Our regional agriculture department lends machines to small growers with greenhouses and hillside orchards, where tractors do not fit.
We ask for an electric tracked carrier with a rotary tiller, steered by radio by one person on foot.

1. Quantity and price: 100 machines a year, at no more than 16,000 euros each, ready to work. Processes and suppliers are the bidder's choice.
2. Hauling: 500 kg on a railed deck that takes two 600 x 400 mm crates side by side.
3. Tilling: 800 mm wide, to a depth that can be set down to 200 mm, with 3.3 kW at the tiller. Tilling and hauling are separate jobs.
4. Size, with the tiller in any position: 2.2 m long, 1.0 m wide and 0.9 m high at most. Mass without load: 350 kg, for our trailers.
5. Ground: mean pressure under the tracks of at most 50 kPa fully laden; 120 mm of ground clearance with the tiller raised.
6. Driving: at least 0.5 m/s; slopes of 30 degrees empty and 10 degrees laden; turning on the spot on soil, laden. It must hold itself on these slopes without power.
7. Energy: five hours on a charge with the tiller working half the time. Our depots have 60 V, 50 A chargers with two pilot pins.
8. Safety: control from 150 m; everything stops when the radio link is lost; an emergency stop on the machine; no turning tines when the tiller is raised or the machine reverses.
9. Environment: rain, mud, thrown soil and buried stones. Striking a stone must not damage the tiller's drive.
10. Upkeep: our depots work with hand tools. Bearings and seals must be standard trade sizes, and the tiller must come off for hauling.

The designer's answer:

**What the tracks must push**

I start with mass, because everything hangs on it. I reckon with 400 kg of machine and 500 kg of load, so 8.8 kN on the ground. Two tracks 150 mm wide, with 700 mm between the outer road wheels, give 8.8 / (2 x 0.15 x 0.7) = 42 kPa.

The hardest case for the drive is not the slope. Laden at 10 degrees, gravity asks 1.5 kN and rolling about 0.9 kN. Turning on the spot at a soil friction of 0.6 takes 0.6 x 8.8 x 0.7 / 4 = 0.92 kN m. Over a gauge of 563 mm that is 1.64 kN per track, and 2.1 kN with rolling. Ten teeth at 60 mm pitch give the sprocket a pitch radius of 95.5 mm, so each side needs 200 N m.

A 1.5 kW motor gives 4.8 N m at 3000 rpm. Through a 50:1 planetary reducer about 220 N m arrive, at 60 rpm and 0.6 m/s. A worm box would be cheaper, but at some 70% efficiency it delivers 168 N m, and the laden machine would not turn within the motor's rating. The reducer is rated 260 N m. A 5 N m spring-applied brake on the motor holds 250 N m at the sprocket, 5.2 kN for both tracks; the empty machine at 30 degrees pulls 2 kN.

The sprockets go to the front, because the hitch needs the rear of the hull. The price is a tight upper run when driving forward: at peak torque the idler takes 8.6 kN. A rib inside each idler fork carries this into the tensioner's slider.

The sprocket overhangs its bearings. At the peak of 380 N m it pulls 380 / 0.0955 = 4.0 kN, plus 2.4 kN of track tension. Two 6206 ball bearings in the same 52 mm would stand 36 mm apart, and the outer one would bear 6.4 x 75.4 / 36 = 13.4 kN against a static rating of 11.2 kN. Two 30206 taper rollers, back to back, spread their load centres to 44.5 mm: 11.4 kN against 44 kN. The 30 mm shaft in 42CrMo4 sees 225 N m of bending and 380 N m of torque, 150 MPa combined.

**One hull for structure and cover**

A tube frame would need separate boxes for battery and electrics. I weld a hull from 3 mm S235 instead, 400 mm wide between the tracks, which is frame and enclosure in one. At 100 a year, laser-cut and folded sheet needs no press tools, and that suits the price. There is no suspension; at 0.6 m/s I accept the jolts. One sand-cast ductile iron wheel serves in all eight places, six on the ground and two as idlers, so 800 a year share one pattern.

Five hours with the tiller at full power half the time take about 1.9 kW for tilling and 1 kW for travel, 14.5 kWh. Lead batteries at 35 Wh/kg would weigh some 410 kg. Sixteen lithium cells of 250 Ah hold 16 x 3.7 x 250 = 14.8 kWh in 75 kg, at the depots' 60 V. They stand low in the hull in an aluminium case, whose lid carries the power electronics. Two fans draw air through filter mats under the front corners; it leaves through louvres behind splash plates. Six floor drains let water out.

The deck rests on four 25 mm square tubes, screwed to the hull's sides. The rails stand 662 mm apart inside, enough for a crate's 600 mm. A cross bar between them leaves 820 mm from the notch for two crates of 400 mm. Without it they could slide forward until their centre lay only 30 mm behind the front wheels' axles.

**Lifting the tiller without tipping it**

The rotor has to travel nearly 390 mm up and down. On a single 260 mm arm the tiller would tilt by 98 degrees over that travel, so I use two parallel link frames. A hydraulic ram would need a pump and a valve; a self-locking 10 kN electric actuator holds without power. It hangs from a 12 mm S355 tower in a notch in the deck, which keeps the machine short.

The tiller weighs some 76 kg, which asks about 2 kN of the actuator. The worst case is backing up with the tines buried. Empty, with a good grip of 0.7, the tracks slip at about 2.7 kN. At full depth the actuator's lever arm is 70.5 mm, so it bears (2.7 x 175 + 0.75 x 192) / 70.5 = 8.7 kN. With a load aboard the tracks would grip harder and overload it, so tilling is done empty.

**A rotor that hangs from its middle**

A gear case at one end would leave no untilled strip, but the rotor would then need a second bearing down in the soil. I put a narrow case in the middle, with half a rotor on each side and free outer ends. This leaves a strip of about 100 mm, which a centre share breaks. The 3.3 kW motor lies across above the rotor, under the hood, and adds no length. Spur stages of 18:76 and 17:51, the second through an idler gear, turn 3700 rpm and 8.5 N m into 292 rpm and about 100 N m.

Each rotor half is held by one M6 shear bolt. It lets go at 28.3 mm2 x 480 MPa x 35 mm = 475 N m. The gears are case-hardened 16MnCr5. The case halves are sand-cast A356, since 100 pairs a year do not pay for a die, and a steel skid shields them from stones.

Motor and signal leads run to the tiller in a 26 mm conduit, fixed only at its ends. Its loop is 635 mm long and full depth needs 510 mm. The aerial stands on the tower, clear of the steel deck.

**Building and servicing**

The hull is welded with its track frames and powder coated. Hitch, wheels, drives and tracks follow, then battery, lid and harness. The tiller is built apart, hung on two hooks and held by four M12 bolts. The deck goes on last with eight M8 screws. Two M16 nuts tension each track.

**Against the list**

1. Price: not costed. Catalogue drives, folded sheet, the common wheel and the missing suspension serve it.
2. Load and crates: met on the level; on 10 degrees missed until a safe height is set. A third of the load at mid-span gives a deck tube 1.63 kN x 436 mm / 4 = 178 N m, some 145 MPa in S235. The deck reaches ahead of the tracks, so 500 kg must lie low, with its centre over the road wheels. The cross bar keeps the crates' centre at least 145 mm behind the front axles. Standing nose down on 10 degrees, the load's own weight stays behind them up to a height of 145 / tan 10 = 822 mm, which is 234 mm over the deck. What a sudden stop leaves of this has to be worked out.
3. Tilling: depth and power met, width in part; 822 mm over the blade tips, less the middle strip that the share only breaks, about 250 mm deep, 3.3 kW. The pace at full depth is to be tested. Will the department accept the strip?
4. Size: met without the flap of point 8; 1.99 m long at the longest, 890 mm wide, and 790 mm high with the tiller up. The flap will take nearly all the length that is left, so this must be checked once it is drawn. Mass: missed; my tally is about 400 kg, 14% over. Taking out 50 kg of cells would cost two thirds of the working time. May the tiller travel apart, which leaves about 324 kg? If not, 50 kg must come out of the whole carrier, as hull and deck together weigh only some 90 kg.
5. Pressure: met, 42 of 50 kPa. Clearance: met for the 120 mm asked, 135 mm under the raised tines and 154 mm under the hull.
6. Speed: met, 0.6 m/s. Pull and holding are met by calculation, 4.6 and 5.2 kN against 2.4 kN at most on these slopes; grip and tipping on 30 degrees empty and 10 degrees laden, and turning on real soil, are to be tested. Standing at 30 degrees takes a grip of 0.58, hardly under the 0.6 I reckon with on soil, and climbing takes up to 0.68 with rolling; if it slides, the tracks need deeper lugs. The centre of gravity has to be worked out first.
7. Charger: open; the socket takes 50 A and two pilot pins, but sixteen full cells stand at 67.2 V. Do the depots' chargers end there? If not, charger or cell count must change. Five hours: not shown, and to be tested, as there is almost no reserve; fans and lamp can use up its 0.3 kWh, and cells fade with age. Unless travel proves to need less than 1 kW, the pack must grow, and the mass with it.
8. Range: the radio is rated 200 m; to be tested. Emergency stop: met; the button ramps the drives down, and after 0.5 s the contactor opens and the brakes close. I have the control board do the same on loss of signal, which is to be tested. The actuator's position sensor lets the rotor run only in or near the soil, and reversing stops it; the height at which it stops and the time it runs on have to be set and tested. Guard to the rear: missed; the rotor stays open until its cover meets the soil, which it does only at full depth, so nobody may stand behind it. A hinged flap on the cover must close this gap at every depth, within the 0.2 m of length left; its reach, its hinge and a stop that keeps it off the tines have to be worked out.
9. Stones: met by calculation, and to be tested; as a shear bolt lets go, one bearing of the idler gear takes 8.2 kN. A 6204 ball bearing has a static rating of only 6.55 kN, so the gears run in four NJ 204 roller bearings of the same size, rated 22 kN; a bolt a quarter stronger than reckoned brings 10.3 kN. The flanges of their inner rings face the gears and keep the shafts in place. Rain and mud: to be tested.
10. Upkeep: met, with a puller and a drift for the pressed bearings. These and the seals, 35 x 52 x 7 and 40 x 62 x 7, are trade sizes; four bolts and a plug free the tiller. The fuses lie under the deck, so changing one means undoing eight screws and lifting the deck off; the pack's own fuse lies under the battery's lid as well. A lockable isolator is worked from outside.

**Still to be done**

None of this is in the model that follows yet, and release waits for all of it.

1. Draw the flap, check the length, and find the centre of gravity and the stacking height.
2. Settle the trailer weight, the pack's size and the chargers' end voltage.
3. Ask about the strip; a no would move the gear case to one end.
4. Cost the machine and run the tests named above.

design.py (build123d, millimetres) builds the pieces and their assembly, and ends with product, the parts list, where each made piece names the folder of its shop programs. Its other words: bodies: what moves as one, the first standing still; joins: how the copies of a body hold; joints: a tree, each at 0 in the pose drawn; loops: pins that close a linkage; couples: gears, screws, belts and cables; rolls: how it runs on the floor; cables: drawn only; order: each copy with the way it comes from, and how far; show: about six seconds of the product at work; along: threaded on before the wire is fixed; digs: goes into the ground; carries: the load of its use; yearly: how many are made in a year; spec: the ratings, loads, sizes and flows of such a product; drives: what moves each axis; tools: tool points with their payload; tolerances: datums, sizes and fits that matter, by piece. Part 1 of 5:

FILE: design.py
"""Electric tracked agricultural carrier with an 800 mm rotary tiller.

x runs forward, y to the left, z up; the origin lies on the floor between the middle road wheels.
"""

from itertools import groupby
from math import acos, atan, atan2, cos, degrees, hypot, pi, radians, sin, sqrt, tan

from build123d import *


BEND_R = {1.5: 2, 2: 2, 3: 3.5, 4: 5, 5: 6, 6: 6}  # inner bend radius for each thickness of sheet
CLEAR = {3: 3.4, 4: 4.5, 5: 5.5, 6: 6.6, 8: 9, 10: 11, 12: 13.5, 16: 17.5}  # clearance hole for each screw
SKIN_T, HULL_T, PLATE_T, LUG_T = 2, 3, 5, 8
EDGE_BREAK, SHORT_EDGE = 0.3, 12.5  # on cut edges that lie open to the hand, but for the short ones at corners and reliefs

# Tracks and wheels
TRACK_Y = 562.8 / 2
TRACK_W, TRACK_PITCH, TRACK_LINKS = 150, 60, 41
BELT_T, TREAD_H, CORD_DEPTH = 13, 15, 5.5  # the steel cords lie this far under the running face
CORE_H, HORN_H, HORN_GAP = 8, 27, 19
WHEEL_R, WHEEL_W, WHEEL_PITCH = 65, 90, 350
WHEEL_Z = TREAD_H + BELT_T + WHEEL_R
WHEEL_GROOVE_R, WHEEL_GROOVE_W, WHEEL_HUB_W = 34, 48, 64
IDLER_X, IDLER_Z = -415, 243
SPACER_L, SPACER_D, SPACER_BORE, SPACER_COLLAR = 20, 27, 20.3, (41, 4)
WHEEL_SHOULDER = (SPACER_L / 2, SPACER_L / 2 - 1)  # from the middle: the outer bearing lies against it, the inner one stops on the spacer, clear of it
CAP_L, CAP_DISC = 25.6, (46.4, 2.6, 5.2)  # the stack goes into its frame with 0.8 to spare, and the nuts draw the cheeks in
AXLE_D, AXLE_L, AXLE_BODY_L = 20, 160, 108
SPROCKET_X, SPROCKET_Z, SPROCKET_TEETH, SPROCKET_TURN = 480, 244, 10, 126
SPROCKET_PITCH_R = SPROCKET_TEETH * TRACK_PITCH / (2 * pi)
SPROCKET_ROOT_R, SPROCKET_TIP_R, SPROCKET_T, SPROCKET_WEB_T = 82, 99, 16, 8
HUB_D, HUB_W, HUB_HEX = 54, 36, 27

# Bearings, circlips and keys: bore, outside, width and inner ring of a bearing
B6204 = (20, 47, 14, 28.6)
NJ204 = (*B6204[:3], 26.5, 29.6)  # roller bearing of the same size: the last two are the inner ring's race and its flange
B30206, B32007 = (30, 62, 17.25, 45, 16, 14), (35, 62, 18, 49, 18, 14)  # taper rollers: the last two are the widths of cone and cup
CLIP_47 = (49.5, 1.85, 1.75, 38.2)  # DIN 472: groove, groove width, ring thickness, inside
KEY_10, KEY_8, KEY_6, KEY_5 = (10, 8, 5, 3.3), (8, 7, 4, 3.3), (6, 6, 3.5, 2.8), (5, 5, 3, 2.3)  # DIN 6885: width, height, depth in shaft and in hub

# Track frame and tensioner
FRAME_W, FRAME_TOP, FRAME_LOW, FRAME_REAR, FRAME_FRONT = 110, 180, 74, -395, 412
FRAME_SHELF = (-348, 372)  # the top reaches under the fork at its rearmost
SCALLOP_W, SCALLOP_TOP = 208, 138
WEB_GAP = 0.3  # between the web and each cheek
GUIDE, GUIDE_WALL, GUIDE_REAR, GUIDE_FRONT = 50, 4.5, -225, 15
GUIDE_Z = FRAME_TOP + GUIDE / 2
SLIDER, SLIDER_WALL, SLIDER_L, FORK_REACH = 40, 3, 250, 82
TENSION_TRAVEL = (-15, 40)  # back to take up wear, forward to get the track off
FORK_X = IDLER_X + FORK_REACH + PLATE_T  # front face of the fork
FORK_RIB_W, FORK_RIB_Z = 25, FRAME_TOP + 8  # its reach toward the idler, and its underside, with room for a fillet below
PLUG_T, TENSION_ROD_L, SCREW_LUG_X = 15, 280, 140

# Hull: HULL_Y, FLOOR_Z, NOSE_X and NOSE_Y are inner faces
HULL_Y, FLOOR_Z, HULL_TOP, HULL_REAR, REAR_WALL_X = 197, 187, 548, -355, -237
NOSE_X, NOSE_Y, NOSE_KINK_Z, NOSE_TOP = 829, 144, 417, 461
HULL_OUT = HULL_Y + HULL_T
CREASE_X = NOSE_X - (HULL_Y - NOSE_Y)
NOSE_RUN = NOSE_KINK_Z - FLOOR_Z  # the nose slopes at 45 degrees
LAMP_X, LAMP_Z, LAMP_L, LAMP_H, LAMP_SCREW_Y = 836, 503, 170, 40, 96
CROSS, CROSS_WALL, CROSS_X = (40, 30), 3, (-180, 315)
CROSS_L = 2 * (TRACK_Y - FRAME_W / 2 - LUG_T)
CROSS_Z = FLOOR_Z - HULL_T - CROSS[1] / 2
DRAIN_D, DRAIN_X, DRAIN_Y = 12, (-222, 407, 555), 165  # behind and before the battery, and before the drives
GUARD_T, GUARD_L, GUARD_W, GUARD_SCREWS, CLINCH_HOLE = 1.5, 308, 284, (260, 252), 8.7
GUARD_RIB, GUARD_RIB_PITCH, GUARD_RIB_TURN, GUARD_CORNER = (24, 3, 1.5, 1), 14, 120, 6  # a rib's least length, its width, height and corners
SIDE_WINDOWS, SIDE_WINDOW_Z = ((230, 190), (470, 190), (690, 130)), (440, 520)  # middle and length; they open into the bands

# Cooling: air comes in under the bands' front corners through grilles and filter mats, passes motors and controllers, and leaves through the rear wall
FAN, FAN_T, FAN_BORE, FAN_SCREWS = 120, 25, 114, 105
INTAKE, INTAKE_AT, FILTER_T = (180, 130), (930, 276), 20  # its place is measured along the fender floor
GRILLE, GRILLE_SCREWS, GRILLE_SLOT, GRILLE_PITCH = (228, 138), (208, 80), (58, 6), 10
LOUVRE, LOUVRE_Z, LOUVRE_Y = (80, 10), 495, range(104, 175, 14)
SPLASH_Y, SPLASH_GAP, SPLASH_H = (92, 186), 24, 96  # the air leaves under and beside it

# Body band and switch recess
CORNER_X, CORNER_Y = 644, 222  # centre of the front corners of band, deck and rail
BAND_R, BAND_REAR_Z, BAND_FRONT_Z = 135, 386, 422
BAND_Y = CORNER_Y + BAND_R
BAND_SLOPE = (BAND_FRONT_Z - BAND_REAR_Z) / (CORNER_X - HULL_REAR)
RECESS_X, RECESS_LOW, RECESS_TOP, RECESS_DEPTH = (-254, 66), (410, 424), 534, 45
PANEL_Y, PANEL_Z = BAND_Y - RECESS_DEPTH, 474
SOCKET_X, KEY_SWITCH_X, GAUGE_X, STOP_X = -200, -128, -62, 18
SOCKET_SCREWS, SWITCH_HOLE, GAUGE_CUT = 48, 22.3, (66, 32)
HARNESS_HOLES, HARNESS_GROMMET = ((-200, 500), (-60, 500), (-150, 520), (-105, 520)), (25, 15)  # a grommet's hole and bore
ISOLATOR_AT, ISOLATOR_D, ISOLATOR_L, ISOLATOR_SCREWS, ISOLATOR_STUDS = (-270, 500), 56, 52, 55, 30  # in the right band's rear face
TOOL_LEAD_HOLE, TOOL_LEAD_GROMMET, TOOL_LEAD_D = (65, 470), (32, 22), 20
WALL_HOLE_Y, WALL_HOLE_Z = 76, 520  # the radio's lead on the right, the actuator's on the left
LAMP_CLIP_X, FAN_CLIP_X, CLIP_Z, CLIP_RISE = (460, 600), (300, 460), 535, 6.5  # none overhangs the battery's lid
OUTLET_Y, OUTLET_Z, OUTLET_D, OUTLET_L = 240, 510, 40, 44

# Bumper
BUMPER_D, BUMPER_WALL, BUMPER_X, BUMPER_Z = 32, 2, 866, 559
BUMPER_HALF, BUMPER_SWEEP, BUMPER_R, BUMPER_END = 210, 32, 70, 100
BUMPER_SCREWS = ((793, 494), (813, 494), (813, 526))

# Deck
DECK_Z, TUBE, TUBE_WALL, DECK_REAR = 560, 30, 1.5, -365
DECK_TOP = DECK_Z + TUBE
RIM_R, RAIL_R, RAIL_W, POST_H = 124, 129, 40, 92  # radii at the tubes' centre lines
RAIL_Z = DECK_TOP + POST_H
DECK_Y = CORNER_Y + RIM_R - TUBE / 2  # inside the rim
NOTCH_X, NOTCH_Y = -215, 175
POST_R, POST_T, POST_ARC, POST_FLAT, POST_AIM = 131, 20, 70, 12, 55
REAR_POST = (50, 30)
BEARER, BEARER_X, DECK_SCREW_Y, DECK_SLEEVE = 25, (-130, 110, 350, 590), 218, (14, 2.5)
PAD_T, DECK_SEAL = DECK_Z - HULL_TOP, (19, 16)
TREAD_PITCH, TREAD_BOSS = 50, (26, 4, 1.5)  # length, width and height of a tread plate's boss
DECK_HOLE, DECK_HOLE_D = (445, -175), 35
CRATE_BAR_X = 620  # behind it two crates fit up to the notch, and a key reaches the foremost deck screws

# Track drive, measured outward from the machine's middle
SEAT, GRIP, SLIDE = 0.01, 0.02, 0.02  # a k6 seat stands so far over its bearing's bore, an N7 bore so far under its outer ring, and an H7 bore so far over it
DRIVE_D, DRIVE_IN, DRIVE_COLLAR = 30, 107, 186  # the shaft's diameter, its inner end, and where its collar begins
DRIVE_CONES = (198, 250)  # two 30206 stand back to back: the cones' backs lie on the shaft's collar and on the seal sleeve
DRIVE_CUPS, HOUSING_RIB_D = (DRIVE_CONES[0] + B30206[2], DRIVE_CONES[1] - B30206[2]), 54  # the cups' backs lie on a rib in the housing, with this bore
DRIVE_SHIMS = (42, DRIVE_D + 0.2, 1)  # DIN 988: outside, bore and the pack's thickness
BEARING_SPACER = (37, DRIVE_D + 0.1, DRIVE_CONES[1] - DRIVE_CONES[0] - 2 * B30206[4] - DRIVE_SHIMS[2])  # outside, bore and length
DRIVE_OUT, HUB_WASHER = TRACK_Y + HUB_W / 2, (45, 17, 6)  # DIN 6340
DRIVE_KEY_Y, DRIVE_KEY_L = 145, 70
DRIVE_HEX = (HUB_HEX - 0.06, TRACK_Y - HUB_W / 2 - 0.5)  # across flats, and where the flats begin
REDUCER_SEAT, REDUCER_Y = 96, HULL_Y - PLATE_T  # a plate inside the hull's side, and its face
HOUSING_IN, HOUSING_OUT, HOUSING_D, HOUSING_FLANGE, SPIGOT_D = REDUCER_Y - 4, 260, 76, (118, 10), 72
DRIVE_SEAL, SEAL_LEAD_IN = (40, 62, 7), (1.5, 3)  # one runs on the collar, one on the sleeve; depth and length of their lead-ins
DRIVE_PCD, REDUCER, REDUCER_RATIO, MOTOR_Y, MOTOR_Z = 100, 110, 50, 60, 80
MOTOR_D, MOTOR_L, MOTOR_FLANGE, MOTOR_PCD, MOTOR_PILOT, BRAKE_L = 96, 165, (100, 10), 115, 95, 45
RIB_X, RIB_H, RIB_HOLE = REDUCER / 2 + 5, 110, 60

# Hitch
PIVOT_X, PIVOT_Z, LINK_L, LINK_W, LINK_Y = -300, (250, 480), 260, 52, 130
LINK_POSE = 20
PIVOT_D, PIVOT_TUBE, PIVOT_TUBE_L, TOOL_TUBE_L = 16, (34, 7), 370, 348
TOOL_PLATE_Y, TOOL_T = 184, 6
TRUNNION_HEAD, TRUNNION_SCREWS = (54, 6), ((0, -19), (0, 19))
BUSH, BUSH_GRIP = (16, 22, 13, 28, 3), 0.04  # bore, outside, length under the flange, flange and its thickness; its oversize
LEVER_L, LEVER_T, LEVER_END_R, LIFT_PIN_D, CLEVIS_W = 100, 8, 16, 12, 50
TOWER_T, TOWER_TOP, TOWER_PIN = 12, RAIL_Z + TUBE - HULL_T, (-350, 682)
ACTUATOR_SHUT, ACTUATOR_STROKE = 350, 150  # the tines go from 135 above the ground to 250 below it
ACTUATOR_ROD, ACTUATOR_TUBE, ACTUATOR_MOTOR, ACTUATOR_GEARS = 30, 50, 60, (22, 77)  # diameters, and the gearbox's ends from the rear pin
TOOL_X, TOOL_Z, TOOL_BOLTS = -585, (310, 600), ((-153, 400), (153, 400), (-153, 510), (153, 510))
HOOK_Y, HOOK_Z, HOOK_DROP, TOOL_WINDOW = 90, 575, 15, 190  # the tool hangs on two hooks while its bolts go in
RECEIVER_AT, RECEIVER_SCREWS = (-100, 400), (76, 46)
AERIAL_AT, AERIAL_D, AERIAL_H, COAX_CLIP_AT = (-282, -25), 45, 15, (-294, 585)

# Tiller: u runs forward and v upward from the rotor's axis
ROTOR_X, ROTOR_Z, TILLER_W = -815, 205, 890
ARCH = ((-239, 61), (-152, 210), (-120, 228), (120, 228), (152, 210), (197, 163), (197, 123))  # outside of the guards' tabs
GUARD_BOLTS = ((0, 0.3), (0, 0.75), (2, 0.3), (2, 0.7), (4, 0.27), (4, 0.73))  # facet of the arch, and share of its length
GUARD_BOLT_IN, GUARD_TAB = 21, 32
CHEEK_Y, CHEEK_TOP, BULKHEAD_U, BULKHEAD_T, FACE_LOW, FACE_TOP = 178.5, 278, 124, 4, 125, TOOL_Z[1] - ROTOR_Z
NOTCH_FLANK, NOTCH_U, KEY_HOLE, TIE_V = 30, 94, 10, 364  # the cheeks' notch for the motor; holes for a hexagon key; the tie's top
COVER_TOP, WINDOW_PLATE, WINDOW_SCREWS, WINDOW_GAP = ARCH[2][1] - HULL_T, (236, 79), (160, 70), 1.5
HOOD_T, HOOD_REAR, HOOD_LOW, HOOD_TOP, HOOD_SCREWS = 1.5, -162, 236, 460, ((-21, 245), (141, 245))
HOOD_Y = CHEEK_Y + PLATE_T + HOOD_T
FACE_U = TOOL_X - PLATE_T - ROTOR_X  # rear face of the tiller's face plate
CONDUIT_AT, CONDUIT_D, ELBOW_THREAD, ELBOW_RISE, ELBOW_REACH = (185, 280), 26, 32, 38, 50
PHASE_D, HALL_D = 8, 5  # the three 16 mm2 cores and the signal lead in the conduit
CONDUIT_LOOP = (40, 480, 230)  # where the loop's straights would meet, over the cover
ROTOR_TUBE, ROTOR_IN, ROTOR_OUT, ROTOR_SEAT_L = (45, 5.5), 59, 370, 90
ROTOR_PIN_Y, ROTOR_PIN_HOLE = 128, 6.2  # an M6 shear bolt lets go at 475 N m, half of what the keys bear
DIRT_CUP, DIRT_CUP_T = (88, 81, 15), 4  # outside, inside, and how far it reaches over the gear case's boss
FLANGE_Y, FLANGE_TURN, FLANGE_T, FLANGE_BLADES = (100, 225, 350), (-70, -48, -26), 6, 4
BLADE_T, BLADE_W, BLADE_OFFSET, BLADE_HOLES = 5, 32, 42, (-10, 24)
BLADE_TAIL, BLADE_KNEE, BLADE_SWEEP, BLADE_SHANK = -23, 64, 25, 84
BLADE_R, BLADE_BEND, BLADE_TIP, BLADE_BEVEL, BLADE_LAND, BLADE_GRIND = 45, 70, 25, 20, 1.5, 115

# Tiller gearing: module and teeth
PINION, WHEEL, LAYSHAFT, IDLER_GEAR, OUTPUT_GEAR = (2, 18), (2, 76), (3, 17), (3, 44), (3, 51)
BACKLASH = 0.1
IDLER_V = (OUTPUT_GEAR[1] + IDLER_GEAR[1]) * 3 / 2
LAYSHAFT_V = IDLER_V + (IDLER_GEAR[1] + LAYSHAFT[1]) * 3 / 2
MOTOR_V = LAYSHAFT_V + WHEEL[1] + PINION[1]
FAST_PLANE, SLOW_PLANE, CASE_DEPTH = (6, 26), (-26, 2), 30  # the two stages, across the case
IDLER_COLLAR_D = 25  # the idler shaft's collar and the gear's hub, against the inner rings; the keyway slots the hub right through
CASE_R, CASE_TOP, CASE_WALL, CASE_RIM, CASE_RIM_T, CASE_DRAFT = 88, 410, 5, 20, 12, 2
CASE_BOSS, GEAR_BOSS, CASE_MOUNT = 56, 52, 38  # heights over the joint
CASE_BOLT_U, CASE_LEAD_IN = 98, 0.8
MOUNT_V, MOUNT_T = (250, 385), 12
FEED_RIB, FEED_V, FEED_FOOT, FEED_TOPS = 17, 20, CASE_R + 2, (42, 46)  # ribs of the motor half: width, ends on the rim, and heights under dirt cup and motor
CASE_BOLTS = [(v, s * u) for v, u in ((315, CASE_BOLT_U), (175, CASE_BOLT_U), (85, CASE_BOLT_U), (0, CASE_BOLT_U), (-85, 49)) for s in (-1, 1)]
CASE_MOUNTS = [(v, s * CASE_BOLT_U) for v in MOUNT_V for s in (-1, 1)]
CASE_DOWELS, CASE_JACKS = ((42, -CASE_BOLT_U), (345, CASE_BOLT_U)), ((130, -CASE_BOLT_U), (130, CASE_BOLT_U))  # two screws in the jacking threads lift the cover half
OIL_PORTS = ((345, 0), (-62, 0), (205, 60))  # filler, drain and level
DOWEL_D, DOWEL_L, DOWEL_TIGHT, DOWEL_SLIP = 8, 30, 7.98, 8.03  # tight in the motor half; they lead the cover half on before its bearings enter
OUTPUT_D, OUTPUT_L, OUTPUT_SEAL, OUTPUT_HUB = 35, 290, (35, 52, 7), 26
LAY_SEAT_D, LAY_PRESS = 26, 0.04  # the layshaft wheel is pressed on
SKID_R, SKID_T, SKID_W, SKID_TOP, SKID_WRAP = CASE_R + CASE_RIM + 1, 4, 80, 100, 150
SHARE_TIP, SHARE_HEEL, SHARE_BEVEL = (150, -125), (45, -116), 25
TILLER_MOTOR_D, TILLER_MOTOR_L, TILLER_MOTOR_SCREWS, TILLER_PILOT_D, PINION_BORE = 144, 122, 132, 80, 14
TILLER_BOX = 62  # the motor's terminal box and its fan stand so far from its flange
TILLER_FAN = (CASE_BOSS + TILLER_BOX - 2, MOTOR_V)

# Battery and electrics
CELL, CELL_ROWS, CELL_POLES, POLE_H = (71, 174, 205), 8, 123, 4
PACK_X, ROW_Y, MAT_T, LINER_T, BUSBAR = 94, 88, 3, 1.5, (22, 2)
CELL_PAD_T, CELL_GAP = 4, 3  # each pad is squeezed by a quarter, which clamps the row, and gives 1.8 more as the cells swell
CELL_PITCH, CELL_PAD, SHEET_R = CELL[0] + CELL_GAP, (CELL[2] - 4, CELL[1] - 4), 4
STACK_L = CELL_ROWS * CELL_PITCH + CELL_GAP
PACK_T, PACK_END_T = 3, 6
PACK_L, PACK_W = STACK_L + 2 * PACK_END_T, 360
PACK_Z = FLOOR_Z + MAT_T
CELL_Z = PACK_Z + PACK_T + MAT_T
CELL_TOP = CELL_Z + CELL[2]
POLE_Z = CELL_TOP + POLE_H
RETAINER, RETAINER_Y, RETAINER_L, SHIELD_T = 20, 110, STACK_L - 10, 3
PACK_TOP, PACK_LIP, LIP_T, LIP_Y, LID_GAP = CELL_TOP + RETAINER + SHIELD_T, 22, 4, 150, 4
TRAY_Z, TRAY_T, TRAY_RIM, SPONGE = PACK_TOP + LID_GAP, 4, 20, (10, 6)
TRAY_TOP = TRAY_Z + TRAY_T
TRAY_SCREW_X, TRAY_SCREW_Y, BATTERY_BAR = PACK_L / 2 + 14, (-120, 0, 120), (16, 12)  # the case passes the bars, and the lips pass the rear wall, with over 5 to spare
SCREW_SLOT, GLAND_NOTCH = 10, (9, 40)  # open slots take up the scatter of the hull, and notches pass the glands in its rear wall
TRAY_SCREWS = [(PACK_X + s * TRAY_SCREW_X, y) for s in (-1, 1) for y in TRAY_SCREW_Y]
FOOT_T, POST_RISE, POST_ROWS = 3, 8, 24
UNITS = {  # length, width, height, the places on the tray, the covered studs, and the keyed sockets
    "Battery plug": (140, 56, 28, [(-55, 0)], ("pack +", "pack -", "+", "-"), ()),
    "Battery management unit": (160, 100, 26, [(155, -115)], ("charge", "control", "pack", "load"), ("cells", "bus")),
    "Main fuse": (110, 36, 34, [(-150, -70)], ("in", "out"), ()),
    "Branch fuses": (84, 30, 30, [(-160, -108)], ("in", "charge", "control"), ()),
    "Charge relay": (72, 50, 30, [(-150, -152)], ("pack", "socket"), ("pilot", "interlock")),
    "Contactor": (80, 56, 56, [(25, -64)], ("in", "out"), ("coil",)),
    "Distribution block": (168, 60, 34, [(120, 0)], ("hitch +", "hitch -", "right +", "right -", "left +", "left -", "tiller +", "tiller -", "+", "-"), ("gauge", "fans")),
    "Tiller controller": (190, 120, 52, [(TOOL_LEAD_HOLE[0], 110)], ("+", "-"), ("bus in", "bus out")),
    "Hitch converter": (110, 70, 34, [(-95, 142)], ("+", "-"), ("24 V",)),
    "Control converter": (72, 50, 24, [(203, 110)], ("+", "-"), ("12 V", "key")),
    "Actuator driver": (70, 56, 24, [(-130, 72)], (), ("actuator", "24 V", "bus in", "bus out")),
    "Traction controller": (150, 100, 44, [(320, -110), (320, 110)], ("+", "-"), ("brake", "motor", "bus in", "bus out")),
}
BOARD, BOARD_AT, BOARD_SCREWS, STANDOFF_D, STANDOFF_L = (100, 80, 1.6), (-55, -136), (90, 70), 4.2, 12
BOARD_PLUGS = {"supply": (34, -32), "key": (20, -32), "interlock": (3, -32), "stop": (-15, -32), "coil": (-31, -32), "lamp": (44, -9), "bus": (8, 33), "radio": (-20, 32)}
CELL_X = [PACK_X + (k - (CELL_ROWS - 1) / 2) * CELL_PITCH for k in range(CELL_ROWS)]
INNER_POLE, OUTER_POLE, LUG_REACH = ROW_Y - CELL_POLES / 2, ROW_Y + CELL_POLES / 2, 17
POWER_GLANDS, LOOM_AT, BATTERY_VENT = [(CELL_X[0] - LUG_REACH, s * INNER_POLE) for s in (-1, 1)], (240, 0), (300, 0)
POWER_GLAND, LOOM_GLAND, SIGNAL_GLAND = (20, 25, 27, 13, 26, 6), (16, 20, 24, 10.5, 22, 5), (12, 15, 21, 7, 18, 5)  # thread, flats, height, bore; the lock nut's flats and height
GLAND_THREAD = 12

FORE, AFT, LEFT, RIGHT, UP, DOWN = (1, 0, 0), (-1, 0, 0), (0, 1, 0), (0, -1, 0), (0, 0, 1), (0, 0, -1)
SIDES = (-1, 1)  # right, left
ON_BASE = (Align.CENTER, Align.CENTER, Align.MIN)


# ---------------------------------------------------------------- features


def polar(radius, angle):
    return Vector(radius * cos(radians(angle)), radius * sin(radians(angle)))


class Outline(BaseSketchObject):
    """A face through corners (x, y), or (x, y, radius) where they are rounded."""

    def __init__(self, *corners, mode=Mode.ADD):
        points, ends, edges = [Vector(*tuple(c)[:2]) for c in corners], [], []
        for k, point in enumerate(points):
            back, ahead = (points[k - 1] - point).normalized(), (points[(k + 1) % len(points)] - point).normalized()
            radius, half = (*corners[k], 0)[2], radians(back.get_angle(ahead)) / 2
            ends.append((point + back * (radius / tan(half)), point + ahead * (radius / tan(half))))
            if radius:
                edges.append(Edge.make_three_point_arc(ends[k][0], point + (back + ahead).normalized() * (radius / sin(half) - radius), ends[k][1]))
        edges += [Edge.make_line(a[1], b[0]) for a, b in zip(ends, ends[1:] + ends[:1]) if (a[1] - b[0]).length > 1e-6]
        face = Face(Wire.combine(edges)[0])
        super().__init__(face if face.normal_at().Z > 0 else -face, mode=mode)


def beside(path, distance):
    """The corners of a path, moved to its left by a distance."""
    points = [Vector(*tuple(p)[:2]) for p in path]
    normals = [(b - a).normalized().rotate(Axis.Z, 90) for a, b in zip(points, points[1:])]
    return [p + (m + n) * (distance / (1 + m.dot(n))) for p, m, n in zip(points, normals[:1] + normals, normals + normals[-1:])]


class Strip(Outline):
    """The section of a bent sheet that lies on the left of a path; a corner (x, y, radius) is rolled to that inner radius."""

    def __init__(self, path, thickness):
        near, far, left, right = beside(path, 0), beside(path, thickness), [], []
        for k, (a, b) in enumerate(zip(near, far)):
            radii = (0, 0)
            if 0 < k < len(path) - 1:
                inner = (*path[k], 0)[2] or BEND_R[thickness]
                radii = (inner + thickness, inner) if (a - near[k - 1]).cross(near[k + 1] - a).Z > 0 else (inner, inner + thickness)
            right.append((a.X, a.Y, radii[0]))
            left.append((b.X, b.Y, radii[1]))
        super().__init__(*right, *left[::-1])


def fold(start, end, angle, thickness, radius=None):
    """The bend axis of a flange, and the flange's plane: x along the bend from its start, -y outward from the bend's end."""
    start, radius = Vector(*start), radius or BEND_R[thickness]
    along = (Vector(*end) - start).normalized()
    axis = Axis(start + Vector(0, 0, thickness + radius if angle > 0 else -radius), -along)
    origin = axis.position + (start - axis.position).rotate(Axis((0, 0, 0), -along), angle)
    return axis, Plane(origin, x_dir=along, z_dir=Vector(UP).rotate(Axis((0, 0, 0), -along), angle))


class Flange(BasePartObject):
    """An edge flange on a sheet that lies on Plane.XY, left of start to end. shape: its length, or its free corners (along, out)."""

    def __init__(self, start, end, angle, thickness, shape, radius=None):
        axis, plane = fold(start, end, angle, thickness, radius)
        a, b, rise = Vector(*start), Vector(*end), Vector(0, 0, thickness)
        width = (b - a).length
        corners = shape if isinstance(shape, list) else [(width, shape), (0, shape)]
        with BuildPart() as flange:
            revolve(Face(Wire.make_polygon([a, b, b + rise, a + rise])), axis if angle > 0 else Axis(axis.position, -axis.direction), abs(angle))
            with BuildSketch(plane):
                Outline((0, 0), (width, 0), *[(c[0], -c[1], *c[2:]) for c in corners])
            extrude(amount=thickness)
        super().__init__(flange.part)


class Turned(BasePartObject):
    """A body of revolution about Z through corners (radius, z)."""

    def __init__(self, *corners, mode=Mode.ADD):
        with BuildPart() as body:
            with BuildSketch(Plane.XZ):
                Outline(*corners)
            revolve(axis=Axis.Z)
        super().__init__(body.part, mode=mode)


class Round(BasePartObject):
    """A cylinder along Z between two heights."""

    def __init__(self, diameter, z0, z1, mode=Mode.ADD):
        super().__init__(Solid.make_cylinder(diameter / 2, abs(z1 - z0), Plane.XY.offset(min(z0, z1))), mode=mode)


class Keyseat(BasePartObject):
    """A round-ended keyway on the +x side of a shaft along Z."""

    def __init__(self, key, shaft_d, z, length):
        with BuildPart() as seat:
            with BuildSketch(Plane.YZ.offset(shaft_d / 2 - key[2])):
                with Locations((0, z)):
                    SlotOverall(length, key[0], rotation=90)
            extrude(amount=key[1])
        super().__init__(seat.part, mode=Mode.SUBTRACT)


class Keyway(BasePartObject):
    """A broached keyway on the +x side of a bore along Z."""

    def __init__(self, key, bore, z0, z1):
        super().__init__(Solid.make_box(bore / 2 + key[3], key[0], z1 - z0, Plane((0, -key[0] / 2, z0))), mode=Mode.SUBTRACT)


def deburred(sheet, open_holes=()):
    """A sheet that is too large for the tumbler, with its cut edges broken. Round holes under screws and fittings stay as cut."""
    with BuildPart() as piece:
        add(sheet)
        normals = {}
        for face in piece.faces():
            for edge in face.edges():
                if edge.length > SHORT_EDGE and (not edge.is_closed or round(edge.length / pi, 1) in open_holes):
                    normals.setdefault(edge, []).append(face.normal_at(edge @ 0.5))
        chamfer([edge for edge, pair in normals.items() if pair[0].get_angle(pair[-1]) > 75], EDGE_BREAK)
    return piece.part


def holes(diameter, places):
    """Round holes in the sketch that is being drawn."""
    with Locations(*places):
        Circle(diameter / 2, mode=Mode.SUBTRACT)


def grid(width, height, centre=(0, 0)):
    return [(centre[0] + i * width / 2, centre[1] + j * height / 2) for i in SIDES for j in SIDES]


def square_of(circle, centre=(0, 0)):
    """Four holes on a pitch circle, at 45 degrees."""
    return grid(circle / sqrt(2), circle / sqrt(2), centre)


def setback(angle, thickness):
    """From the corner of a sheet's inner faces to the start of its bend."""
    return BEND_R[thickness] * tan(radians(angle) / 2)


def box_section(width, height, wall):
    with BuildSketch() as section:
        RectangleRounded(width, height, 1.5 * wall)
        RectangleRounded(width - 2 * wall, height - 2 * wall, 0.5 * wall, mode=Mode.SUBTRACT)
    return section.sketch


def box_tube(width, height, wall, length, mitres=(0, 0)):
    """A box tube along x from 0. A mitre turns its cut about z, through the tube's axis."""
    with BuildPart() as tube:
        extrude(Plane.YZ.offset(-width) * box_section(width, height, wall), length + 2 * width, dir=FORE)
        split(bisect_by=Plane((0, 0, 0), z_dir=polar(1, -mitres[0])), keep=Keep.TOP)
        split(bisect_by=Plane((length, 0, 0), z_dir=polar(1, -mitres[1])), keep=Keep.BOTTOM)
    return tube.part


def ring(outside, inside, z0, z1):
    with BuildPart() as body:
        Round(outside, z0, z1)
        Round(inside, z0, z1, mode=Mode.SUBTRACT)
    return body.part


# ---------------------------------------------------------------- hull

FACET = HULL_Y - NOSE_Y
FACET_ANGLE = degrees(atan(sqrt(2)))  # between the hull's side and the chamfer along the nose


def hull_side(hand):
    """Drawn in x and z, from its inner face outward. The nose's chamfers are two flanges."""
    slope_back, front_back, relief = setback(FACET_ANGLE, HULL_T), setback(45, HULL_T), 5
    kink, along, inward = Vector(CREASE_X, NOSE_KINK_Z), polar(1, 45), polar(1, 135)
    foot = kink - Vector(NOSE_RUN, NOSE_RUN)
    slope = (foot + inward * slope_back + along * 2, kink + inward * slope_back - along * relief)
    front = ((CREASE_X - front_back, NOSE_KINK_Z + relief), (CREASE_X - front_back, NOSE_TOP - 1))
    shear, slope_out, front_out = FACET / sqrt(2), FACET * sqrt(1.5) - slope_back, FACET * sqrt(2) - front_back
    slope_l, front_l = (slope[1] - slope[0]).length, front[1][1] - front[0][1]
    with BuildPart() as side:
        with BuildSketch():
            Outline((HULL_REAR, BAND_REAR_Z), (HULL_REAR, FLOOR_Z - HULL_T, 40), (foot.X - 9, FLOOR_Z - HULL_T), slope[0] + inward * 3, *slope,
                    slope[1] + inward * 3, (front[0][0] - 3, front[0][1]), *front, (CREASE_X - 6, NOSE_TOP - 1), (CREASE_X - 6, NOSE_TOP + 2),
                    (LAMP_X, NOSE_TOP + 2), (LAMP_X, HULL_TOP, 6), (HULL_REAR, HULL_TOP))
            holes(SPIGOT_D + 0.4, [(SPROCKET_X, SPROCKET_Z)])
            holes(CLEAR[8], [*square_of(DRIVE_PCD, (SPROCKET_X, SPROCKET_Z)), *BUMPER_SCREWS])
            holes(PIVOT_D + 1, [(PIVOT_X, z) for z in PIVOT_Z])
            holes(CLEAR[6] + 0.4, [(PIVOT_X + u, z + v) for z in PIVOT_Z for u, v in TRUNNION_SCREWS])
            holes(*((HARNESS_GROMMET[0], HARNESS_HOLES) if hand < 0 else (TOOL_LEAD_GROMMET[0], [TOOL_LEAD_HOLE])))
            for x, length in SIDE_WINDOWS:
                with Locations((x, sum(SIDE_WINDOW_Z) / 2)):
                    RectangleRounded(length, SIDE_WINDOW_Z[1] - SIDE_WINDOW_Z[0], 25, mode=Mode.SUBTRACT)
        extrude(amount=HULL_T)
        Flange(*slope, -FACET_ANGLE, HULL_T, [(slope_l + relief, 4), (slope_l + relief + shear - 1, slope_out), (shear - 1, slope_out)])
        Flange(*front, -45, HULL_T, [(front_l, front_out), (1 - relief, front_out), (1 - relief, 4)])
        if hand > 0:
            mirror(about=Plane.XY, mode=Mode.REPLACE)
    return side.part


def make_right_hull_side():
    return deburred(hull_side(-1))


def make_left_hull_side():
    return deburred(hull_side(1))


def hull_floor():
    """Floor, sloping nose and front face, with the inner face of the floor on z = HULL_T."""
    back = setback(45, HULL_T)
    toe, slope_l = NOSE_X - NOSE_RUN, NOSE_RUN * sqrt(2)
    with BuildPart() as floor:
        with BuildSketch(Plane.XZ):
            Strip([(NOSE_X, NOSE_TOP - FLOOR_Z + HULL_T), (NOSE_X, NOSE_RUN + HULL_T), (toe, HULL_T), (toe - 2 * back, HULL_T)], HULL_T)
        extrude(amount=NOSE_Y, both=True)
        with BuildSketch():
            edge = [(REAR_WALL_X - HULL_T, HULL_Y), (toe - FACET, HULL_Y), (toe - 2 * back, NOSE_Y + 2 * back)]
            Outline(*edge, *[(x, -y) for x, y in edge[::-1]])
            holes(DRAIN_D, [(x, s * DRAIN_Y) for x in DRAIN_X for s in SIDES])
        extrude(amount=HULL_T)
        with BuildSketch(Plane((toe, 0, HULL_T), x_dir=(1, 0, 1), z_dir=(1, 0, -1))):
            with Locations(*grid(*GUARD_SCREWS, (slope_l / 2, 0))):
                Circle(CLINCH_HOLE / 2)
        extrude(amount=HULL_T, mode=Mode.SUBTRACT)
    return floor.part


def make_hull_floor():
    return deburred(hull_floor(), [DRAIN_D])


def make_rear_wall():
    with BuildPart() as wall:
        with BuildSketch():
            with Locations((0, (FLOOR_Z + HULL_TOP) / 2)):
                Rectangle(2 * HULL_Y, HULL_TOP - FLOOR_Z)
            holes(3, grid(*RECEIVER_SCREWS, RECEIVER_AT))
            holes(SIGNAL_GLAND[0] + 0.2, [(-WALL_HOLE_Y, WALL_HOLE_Z)])
            holes(LOOM_GLAND[0] + 0.2, [(WALL_HOLE_Y, WALL_HOLE_Z)])
            with Locations(*[(s * y, LOUVRE_Z) for s in SIDES for y in LOUVRE_Y]):
                SlotOverall(*LOUVRE, rotation=90, mode=Mode.SUBTRACT)
        extrude(amount=HULL_T)
    return wall.part


def make_splash_plate():  # hangs behind the louvres under the tower's brace, and keeps rain and thrown soil from them
    inner, outer = SPLASH_Y
    with BuildPart() as plate:
        with BuildSketch():
            Strip([(-SPLASH_GAP, inner), (-SPLASH_GAP, outer - SKIN_T), (0, outer - SKIN_T)], SKIN_T)
        extrude(amount=SPLASH_H / 2, both=True)
    return plate.part


def make_lamp_panel():
    with BuildPart() as panel:
        with BuildSketch(Plane.XZ):
            Strip([(CREASE_X + 4, NOSE_TOP), (LAMP_X, NOSE_TOP), (LAMP_X, HULL_TOP), (CREASE_X - 8, HULL_TOP)], HULL_T)
        extrude(amount=HULL_Y, both=True)
        with BuildSketch(Plane.YZ.offset(LAMP_X)):
            with Locations((0, LAMP_Z)):
                Circle(10 / 2)
                with Locations((-LAMP_SCREW_Y, 0), (LAMP_SCREW_Y, 0)):
                    Circle(CLEAR[5] / 2)
        extrude(amount=-HULL_T, mode=Mode.SUBTRACT)
    return panel.part


def guard_outline():
    """Anticlockwise, with cut corners."""
    x, y, c = GUARD_L / 2, GUARD_W / 2, GUARD_CORNER
    half = [(x, y - c), (x - c, y), (c - x, y), (-x, y - c)]
    return half + [(u, -v) for u, v in half[::-1]]


def guard_ribs():
    """The two ends of each rib: they stop short of the edges and the screws."""
    along, margin, ribs = polar(1, GUARD_RIB_TURN), 9, []
    on_plate = lambda p: abs(p.X) < GUARD_L / 2 - margin and abs(p.Y) < GUARD_W / 2 - margin
    free = lambda p: on_plate(p) and all((p - Vector(screw)).length > 14 for screw in grid(*GUARD_SCREWS))
    for k in range(-13, 14):
        line = [polar(k * GUARD_RIB_PITCH, GUARD_RIB_TURN - 90) + along * step for step in range(-200, 201, 2)]
        runs = [list(points) for is_free, points in groupby(line, free) if is_free]
        ribs += [(points[0], points[-1]) for points in runs if (points[-1] - points[0]).length > GUARD_RIB[0]]
    return ribs


def nose_guard():
    """A ribbed skid plate on the closed nose."""
    _, width, height, corner = GUARD_RIB
    with BuildPart() as guard:
        with BuildSketch():
            Outline(*guard_outline())
            holes(CLEAR[6], grid(*GUARD_SCREWS))
        extrude(amount=GUARD_T)
        for z, mode in ((GUARD_T, Mode.ADD), (0, Mode.SUBTRACT)):  # both faces take the same ribs
            with BuildSketch(Plane.XY.offset(z)):
                for start, end in guard_ribs():
                    with Locations((start + end) / 2):
                        RectangleRounded((end - start).length + 2 * height, width + 2 * height, corner + height, rotation=GUARD_RIB_TURN)
            extrude(amount=height, taper=45, mode=mode)
    return guard.part


def make_nose_guard():
    return deburred(nose_guard())


def tray_walls(corners, height):
    """Folds up the walls of a tray in 2 mm sheet, to a height over its floor."""
    for a, b in zip(corners, corners[1:] + corners[:1]):
        step, width, wall = (b - a).normalized() * 2, (b - a).length - 4, height - BEND_R[SKIN_T]
        Flange(a + step, b - step, 90, SKIN_T, [(width + 3.6, 3), (width + 3.6, wall), (-3.6, wall), (-3.6, 3)])


def fan_holes(centres, screw_hole):
    holes(FAN_BORE, centres)
    holes(screw_hole, [p for centre in centres for p in grid(FAN_SCREWS, FAN_SCREWS, centre)])


def make_fan_box():  # stands over an intake; the filter mat lies in it
    low_left, high_left, low_right, high_right = [Vector(p) for p in grid(*[size + 2 - 2 * BEND_R[SKIN_T] for size in INTAKE])]
    corners = [low_left, low_right, high_right, high_left]
    with BuildPart() as box:
        with BuildSketch():
            Outline(*corners)
            holes(4, corners)  # corner reliefs
            fan_holes([(0, 0)], CLEAR[4])
        extrude(amount=SKIN_T)
        tray_walls(corners, FILTER_T - SKIN_T)
    return box.part


def make_intake_grille():
    with BuildPart() as grille:
        with BuildSketch():
            RectangleRounded(*GRILLE, 12)
            holes(CLEAR[6], grid(*GRILLE_SCREWS))
            with GridLocations(GRILLE_PITCH, GRILLE_SLOT[0] + 6, INTAKE[0] // GRILLE_PITCH, 2):
                SlotOverall(*GRILLE_SLOT, rotation=90, mode=Mode.SUBTRACT)
        extrude(amount=SKIN_T)
    return grille.part


def make_filter_mat():  # comes out when the grille is off
    with BuildPart() as mat:
        with BuildSketch():
            RectangleRounded(*INTAKE, 6)
        extrude(amount=FILTER_T)
    return mat.part


def make_fan():  # frame and impeller as one
    with BuildPart() as fan:
        with BuildSketch():
            RectangleRounded(FAN, FAN, 6)
            fan_holes([(0, 0)], CLEAR[4])
        extrude(amount=FAN_T)
        Round(50, 0, FAN_T - 1)
        with PolarLocations(41, 4, 45):
            Box(36, 5, 3, align=ON_BASE)  # struts
        with PolarLocations(39, 7):
            with Locations(Location((0, 0, FAN_T / 2 + 1), (40, 0, 0))):
                Box(33, 24, 1.5)  # blades
    return fan.part


def recess_outline(inset=0):
    (x0, x1), (z0, z1) = RECESS_X, RECESS_LOW
    corners = [(x0, z0), (x1, z1), (x1, RECESS_TOP), (x0, RECESS_TOP)]
    return beside(corners[-1:] + corners + corners[:1], inset)[1:-1]


def body_band(hand):
    with BuildPart() as band:
        with BuildSketch(Plane.XY.offset(BAND_REAR_Z)):
            front = CORNER_X + BAND_R
            Strip([(HULL_REAR, -HULL_OUT), (HULL_REAR, -BAND_Y), (front, -BAND_Y, BAND_R - SKIN_T), (front, -HULL_OUT)], SKIN_T)
        extrude(amount=HULL_TOP - BAND_REAR_Z)
        with BuildSketch(Plane.XZ):
            Outline((HULL_REAR + 2 * SKIN_T + 1, BAND_REAR_Z), (NOSE_X, BAND_REAR_Z), (NOSE_X, BAND_FRONT_Z), (CORNER_X - 1, BAND_FRONT_Z))  # the edge rises between the bends
            if hand < 0:
                Outline(*[(p.X, p.Y, 3) for p in recess_outline()])
        extrude(amount=BAND_Y, mode=Mode.SUBTRACT)
        with BuildSketch(Plane.YZ.offset(HULL_REAR)):
            with Locations((-OUTLET_Y, OUTLET_Z) if hand > 0 else ISOLATOR_AT):
                Circle((OUTLET_D + 0.3 if hand > 0 else ISOLATOR_D + 1) / 2)
            if hand < 0:
                with Locations(*grid(ISOLATOR_SCREWS, ISOLATOR_SCREWS, ISOLATOR_AT)):
                    Circle(CLEAR[5] / 2)
        extrude(amount=SKIN_T, mode=Mode.SUBTRACT)
        if hand > 0:
            mirror(about=Plane.XZ, mode=Mode.REPLACE)
    return band.part


def make_right_band():
    return deburred(body_band(-1))


def make_left_band():
    return deburred(body_band(1))


def make_fender_floor():  # closes the band over the track
    inner = BAND_Y - SKIN_T - 0.1
    length = (CORNER_X + BAND_R - HULL_REAR - 2 * SKIN_T) * hypot(1, BAND_SLOPE) - 0.4
    with BuildPart() as fender:
        with BuildSketch():
            Outline((0, HULL_OUT), (length - 3, HULL_OUT), (length - 3, HULL_OUT + 2), (length, HULL_OUT + 2), (length, inner, BAND_R - SKIN_T), (0, inner, 3))
            holes(8, [(30, OUTLET_Y)])  # drain
            holes(CLINCH_HOLE, grid(*GRILLE_SCREWS, INTAKE_AT))
            with Locations(INTAKE_AT):
                RectangleRounded(*INTAKE, 6, mode=Mode.SUBTRACT)
        extrude(amount=SKIN_T / 2, both=True)
    return fender.part

def make_switch_recess():
    """A folded tray behind the band's window, with the panel's face on z = SKIN_T."""
    corners = recess_outline(BEND_R[SKIN_T])
    with BuildPart() as recess:
        with BuildSketch():
            Outline(*corners)
            with Locations(*corners):
                Circle(2, mode=Mode.SUBTRACT)  # corner reliefs
            holes(SWITCH_HOLE, [(KEY_SWITCH_X, PANEL_Z), (STOP_X, PANEL_Z)])
            holes(40, [(SOCKET_X, PANEL_Z)])
            holes(CLEAR[4], grid(SOCKET_SCREWS, SOCKET_SCREWS, (SOCKET_X, PANEL_Z)))
            with Locations((GAUGE_X, PANEL_Z)):
                Rectangle(*GAUGE_CUT, mode=Mode.SUBTRACT)
        extrude(amount=SKIN_T)
        tray_walls(corners, RECESS_DEPTH - SKIN_T)
    return recess.part


def make_cross_member():
    return box_tube(*CROSS, CROSS_WALL, CROSS_L)


def make_foot_plate():
    with BuildPart() as plate:
        with BuildSketch():
            with Locations((0, -7)):
                RectangleRounded(64, 66, 6)
            holes(8, [(0, 0)])  # vents the cross member
        extrude(amount=LUG_T / 2, both=True)
    return plate.part


def make_deck_pad():  # flush with the hull's inner face, so that the battery's lid passes it
    with BuildPart() as pad:
        with BuildSketch():
            RectangleRounded(50, 2 * (DECK_SCREW_Y - HULL_Y), 3)
            holes(8, [(0, 0)])
        extrude(amount=PAD_T)
    return pad.part


def make_battery_bar():
    with BuildPart() as bar:
        with BuildSketch():
            Rectangle(BATTERY_BAR[0], 2 * HULL_Y)
            holes(8, [(0, y) for y in TRAY_SCREW_Y])
        extrude(amount=-BATTERY_BAR[1])
    return bar.part


def make_drive_rib():  # ties the hull's sides at the drive seats against the tracks' pull; water passes its cut corners
    with BuildPart() as rib:
        with BuildSketch():
            edge = [(HULL_Y - 10, 0), (HULL_Y, 10), (HULL_Y, RIB_H)]
            Outline(*edge, *[(-y, z) for y, z in edge[::-1]])
            holes(RIB_HOLE, [(k * 1.5 * RIB_HOLE, RIB_H / 2) for k in (-1.5, -0.5, 0.5, 1.5)])
        extrude(amount=HULL_T / 2, both=True)
    return rib.part


def make_reducer_seat():  # holds the reducer's flange off the hull's side, clear of the floor's fillet weld; its own welds stay under its face
    with BuildPart() as seat:
        with BuildSketch():
            RectangleRounded(REDUCER_SEAT, REDUCER_SEAT, 8)
            holes(SPIGOT_D + 0.4, [(0, 0)])
            holes(CLEAR[8], square_of(DRIVE_PCD))
        extrude(amount=PLATE_T)
    return seat.part


def make_pivot_doubler():
    span = PIVOT_Z[1] - PIVOT_Z[0]
    with BuildPart() as doubler:
        with BuildSketch():
            SlotCenterToCenter(span, 80, rotation=90)
            holes(PIVOT_D + 0.2, [(0, -span / 2), (0, span / 2)])
            holes(6, [(u, s * span / 2 + v) for s in SIDES for u, v in TRUNNION_SCREWS])
        extrude(amount=LUG_T / 2, both=True)
    return doubler.part


def actuator_tower():  # stands on the rear wall from floor to top
    (x, z), wall = TOWER_PIN, REAR_WALL_X - HULL_T
    with BuildPart() as tower:
        with BuildSketch():
            Outline((wall, FLOOR_Z), (wall, HULL_TOP), (wall - 10, HULL_TOP), (wall - 10, TOWER_TOP, 3), (x - 18, TOWER_TOP, 26), (x - 18, z - 16, 16),
                    (x + 46, z - 16, 10), (x + 46, HULL_TOP - 14), (wall - 38, PIVOT_Z[1] + 24), (wall - 38, 360), (wall - 15, FLOOR_Z))
            holes(LIFT_PIN_D + 0.3, [TOWER_PIN])
        extrude(amount=TOWER_T / 2, both=True)
    return tower.part


def make_actuator_tower():
    return deburred(actuator_tower())


def make_aerial_plate():  # on top of the tower, level with the rail; it is the aerial's ground plane
    with BuildPart() as plate:
        with BuildSketch():
            RectangleRounded(60, 76, 10)
            holes(SIGNAL_GLAND[0] + 0.2, [(0, 0)])
        extrude(amount=HULL_T)
    return plate.part


def make_tower_brace():  # leads the tower's pull into the hull's side, and is the deck seal's seat round the hitch
    wall, shelf = REAR_WALL_X - HULL_T, NOTCH_Y - 18
    with BuildPart() as brace:
        with BuildSketch():
            Outline((wall, TOWER_T / 2), (wall, HULL_Y), (HULL_REAR, HULL_Y), (HULL_REAR, shelf, 3), (wall - 28, shelf, 20), (wall - 50, TOWER_T / 2))
        extrude(amount=PLATE_T / 2, both=True)
    return brace.part


# ---------------------------------------------------------------- bumper


def bumper_path():
    bend = BUMPER_R * tan(radians(BUMPER_SWEEP) / 2)
    corner = Vector(0, BUMPER_HALF + bend)
    end = corner + polar(bend + BUMPER_END, 90 + BUMPER_SWEEP)
    return [Vector(end.X, -end.Y), -corner, corner, end]


def make_bumper_tube():
    path = bumper_path()
    with BuildPart() as tube:
        with BuildLine():
            FilletPolyline(*path, radius=BUMPER_R)
        with BuildSketch(Plane(path[0], z_dir=path[1] - path[0])):
            Circle(BUMPER_D / 2)
            Circle(BUMPER_D / 2 - BUMPER_WALL, mode=Mode.SUBTRACT)
        sweep()
    return tube.part


def make_bumper_bracket():
    heel = CORNER_X + BAND_R + 1
    with BuildPart() as bracket:
        with BuildSketch():
            Outline((heel, NOSE_TOP + 2, 3), (840, NOSE_TOP + 2, 6), (BUMPER_X + 21, BUMPER_Z - 9), (BUMPER_X - 7, BUMPER_Z + 22), (heel + 6, HULL_TOP + 6), (heel, HULL_TOP))
            with Locations((BUMPER_X, BUMPER_Z)):
                Circle(23)
            holes(BUMPER_D + 0.4, [(BUMPER_X, BUMPER_Z)])
            holes(CLEAR[8], BUMPER_SCREWS)
        extrude(amount=PLATE_T / 2, both=True)
    return bracket.part


def make_bumper_cap():
    with BuildPart() as cap:
        Turned((0, 9 - BUMPER_WALL), (BUMPER_D / 2 - BUMPER_WALL, 9 - BUMPER_WALL, 6), (BUMPER_D / 2 - BUMPER_WALL, 0), (BUMPER_D / 2, 0), (BUMPER_D / 2, 9, 8), (0, 9))
    return cap.part


# ---------------------------------------------------------------- deck


def deck_hoop(width, radius):
    """A box tube bent round the front of the deck, lying on z = 0."""
    y, x = CORNER_Y + radius, CORNER_X + radius
    with BuildPart() as hoop:
        with BuildLine(Plane.XY.offset(TUBE / 2)) as path:
            FilletPolyline((DECK_REAR + SKIN_T, -y), (x, -y), (x, y), (DECK_REAR + SKIN_T, y), radius=radius)
        sweep(Plane((DECK_REAR + SKIN_T, -y, TUBE / 2), x_dir=LEFT, z_dir=FORE) * box_section(width, TUBE, TUBE_WALL), path.wire())
    return hoop.part


def make_deck_rim():
    return deck_hoop(TUBE, RIM_R)


def make_top_rail():
    return deck_hoop(RAIL_W, RAIL_R)


def tube_cap(width):
    with BuildPart() as cap:
        with BuildSketch():
            RectangleRounded(width, TUBE, 1.5 * TUBE_WALL)
            holes(3, [(0, -10)])  # vent
        extrude(amount=SKIN_T)
    return cap.part


def make_rim_cap():
    return tube_cap(TUBE)


def make_rail_cap():
    return tube_cap(RAIL_W)


REAR_TUBE_L, NOTCH_SIDE_L, NOTCH_FRONT_L = DECK_Y - NOTCH_Y + TUBE / 2, NOTCH_X - DECK_REAR - TUBE, 2 * NOTCH_Y - TUBE
REAR_TUBE_MITRES, NOTCH_SIDE_MITRES, NOTCH_FRONT_MITRES = (0, 45), (45, 45), (-45, 45)


def make_rear_tube():
    return box_tube(TUBE, TUBE, TUBE_WALL, REAR_TUBE_L, REAR_TUBE_MITRES)


def make_notch_side_tube():
    return box_tube(TUBE, TUBE, TUBE_WALL, NOTCH_SIDE_L, NOTCH_SIDE_MITRES)


def make_notch_front_tube():
    return box_tube(TUBE, TUBE, TUBE_WALL, NOTCH_FRONT_L, NOTCH_FRONT_MITRES)


def make_crate_bar():  # between the top rail's sides; it keeps the crates' weight behind the front wheels
    return box_tube(TUBE, TUBE, TUBE_WALL, 2 * DECK_Y)


def make_rear_post():
    return box_tube(*REAR_POST, SKIN_T, POST_H)


def make_deck_bearer():
    with BuildPart() as bearer:
        add(box_tube(BEARER, BEARER, SKIN_T, 2 * DECK_Y))
        with Locations(*[(DECK_Y + s * DECK_SCREW_Y, 0) for s in SIDES]):
            Hole(DECK_SLEEVE[0] / 2)
    return bearer.part


def make_deck_sleeve():  # keeps a deck screw from crushing its bearer
    return ring(DECK_SLEEVE[0], DECK_SLEEVE[0] - 2 * DECK_SLEEVE[1], 0, BEARER)


def post_path(radius, inner_r):
    """Along a corner post's skin, about the corner's centre."""
    half = POST_ARC / 2
    return [polar(radius, -half) + polar(POST_FLAT, -half - 90), (radius / cos(radians(half)), 0, inner_r), polar(radius, half) + polar(POST_FLAT, half + 90)]


def make_post_skin():
    path = post_path(POST_R, POST_R - SKIN_T)
    with BuildPart() as skin:
        with BuildSketch():
            Strip([path[0] - polar(POST_T - SKIN_T, -POST_ARC / 2), *path, path[2] - polar(POST_T - SKIN_T, POST_ARC / 2)], SKIN_T)
        extrude(amount=POST_H)
    return skin.part


def make_post_liner():
    with BuildPart() as liner:
        with BuildSketch():
            Strip(post_path(POST_R - POST_T + SKIN_T, POST_R - POST_T), SKIN_T)
        extrude(amount=POST_H)
    return liner.part


def upstand():
    rear, end = DECK_REAR + TUBE - 3, DECK_Y - 8
    front, side = NOTCH_X - 3, NOTCH_Y - 3
    with BuildPart() as upstand:
        with BuildSketch():
            Strip([(rear, -end), (rear, -side), (front, -side), (front, side), (rear, side), (rear, end)], SKIN_T)
        extrude(amount=POST_H)
        with BuildSketch(Plane.YZ.offset(front)):
            for k in range(-6, 7):
                with Locations((k * 22 + (6 if k > 0 else -6 if k else 0), POST_H / 2 + 5)):
                    SlotOverall(66, 10, rotation=90 - (12 if k > 0 else -12 if k else 0))
        extrude(amount=-SKIN_T, mode=Mode.SUBTRACT)
        with BuildSketch(Plane.YZ.offset(rear)):
            with Locations(*[(s * (side + end) / 2, POST_H / 2 + 5) for s in SIDES]):
                with GridLocations(16, 1, 7, 1):
                    SlotOverall(72, 9, rotation=78)
        extrude(amount=-SKIN_T, mode=Mode.SUBTRACT)
    return upstand.part


def make_upstand():
    return deburred(upstand())


def deck_outline():
    edge = [(NOTCH_X + 0.2, NOTCH_Y + 0.2), (DECK_REAR + TUBE + 0.2, NOTCH_Y + 0.2), (DECK_REAR + TUBE + 0.2, DECK_Y), (CORNER_X + RIM_R - TUBE / 2, DECK_Y, RIM_R - TUBE / 2)]
    return [(c[0], -c[1], *c[2:]) for c in edge] + edge[::-1]


def tread_bosses():
    """(x, y, angle) of each boss of the tread pattern."""
    taken = [DECK_HOLE] + [(x, s * DECK_SCREW_Y) for x in BEARER_X for s in SIDES]
    places = [(i * TREAD_PITCH + 20, j * TREAD_PITCH, 45 if (i + j) % 2 else -45) for i in range(-6, 15) for j in range(-6, 7)]
    on_plate = lambda x, y: (x > NOTCH_X + 25 or abs(y) > NOTCH_Y + 24) and (x < CORNER_X or abs(y) < CORNER_Y or hypot(x - CORNER_X, abs(y) - CORNER_Y) < 85)
    return [(x, y, a) for x, y, a in places if on_plate(x, y) and all(hypot(x - p, y - q) > (44 if (p, q) == DECK_HOLE else 26) for p, q in taken)]


def make_tread_plate():
    length, width, height = TREAD_BOSS
    with BuildPart() as boss:
        with BuildSketch():
            Rectangle(length + 2 * height, width + 2 * height)
        with BuildSketch(Plane.XY.offset(height)):
            Rectangle(length, width)
        loft()
    with BuildPart() as plate:
        with BuildSketch():
            Outline(*deck_outline())
            holes(CLEAR[8], [(x, s * DECK_SCREW_Y) for x in BEARER_X for s in SIDES])
            holes(DECK_HOLE_D, [DECK_HOLE])
        extrude(amount=SKIN_T)
    bottom, *walls, top = plate.faces().sort_by(Axis.Z)
    foot, *dome = boss.faces().sort_by(Axis.Z)
    for face, z in ((bottom, 0), (top, SKIN_T)):  # both faces take the same bosses
        places = [Location((x, y, z), angle) for x, y, angle in tread_bosses()]
        walls += [Face(face.outer_wire(), face.inner_wires() + [p * foot.outer_wire() for p in places]), *[p * f for p in places for f in dome]]
    with BuildPart() as embossed:
        add(Solid(Shell(walls)), clean=False)
    return embossed.part


def sponge_loop(corners, width, height):
    """A strip stuck along a closed line, drawn at its free height under z = 0."""
    with BuildSketch() as line:
        Outline(*corners)
    with BuildPart() as strip:
        extrude(offset(line.sketch, width / 2, mode=Mode.PRIVATE) - offset(line.sketch, -width / 2, mode=Mode.PRIVATE), height, dir=DOWN)
    return strip.part


def make_deck_seal():  # squeezed by a quarter when the deck lies on its pads
    radius, notch = RIM_R + (TUBE - DECK_SEAL[0]) / 2 - 1, NOTCH_Y - DECK_SEAL[0] / 2
    half = [(REAR_WALL_X + 1, notch, 12), (HULL_REAR + 1, notch, 12), (HULL_REAR + 1, CORNER_Y + radius, 10), (CORNER_X + radius, CORNER_Y + radius, radius)]
    return sponge_loop([(x, -y, r) for x, y, r in half] + half[::-1], *DECK_SEAL)


def make_handset():
    with BuildPart() as handset:
        with BuildSketch(Plane.XY.offset(14)):
            RectangleRounded(110, 170, 14)
        extrude(amount=34)
        chamfer(handset.edges().group_by(Axis.Z)[-1], 6)
        with GridLocations(0, 140, 1, 2):
            Box(100, 22, 14, align=ON_BASE)  # grips
        with GridLocations(0, 90, 1, 2):
            Round(42, 48, 52)
            Round(8, 52, 74)  # sticks
        with Locations((-38, 0)):
            with GridLocations(0, 24, 1, 2):
                Round(7, 48, 62)  # tiller and lamp switches
    return handset.part
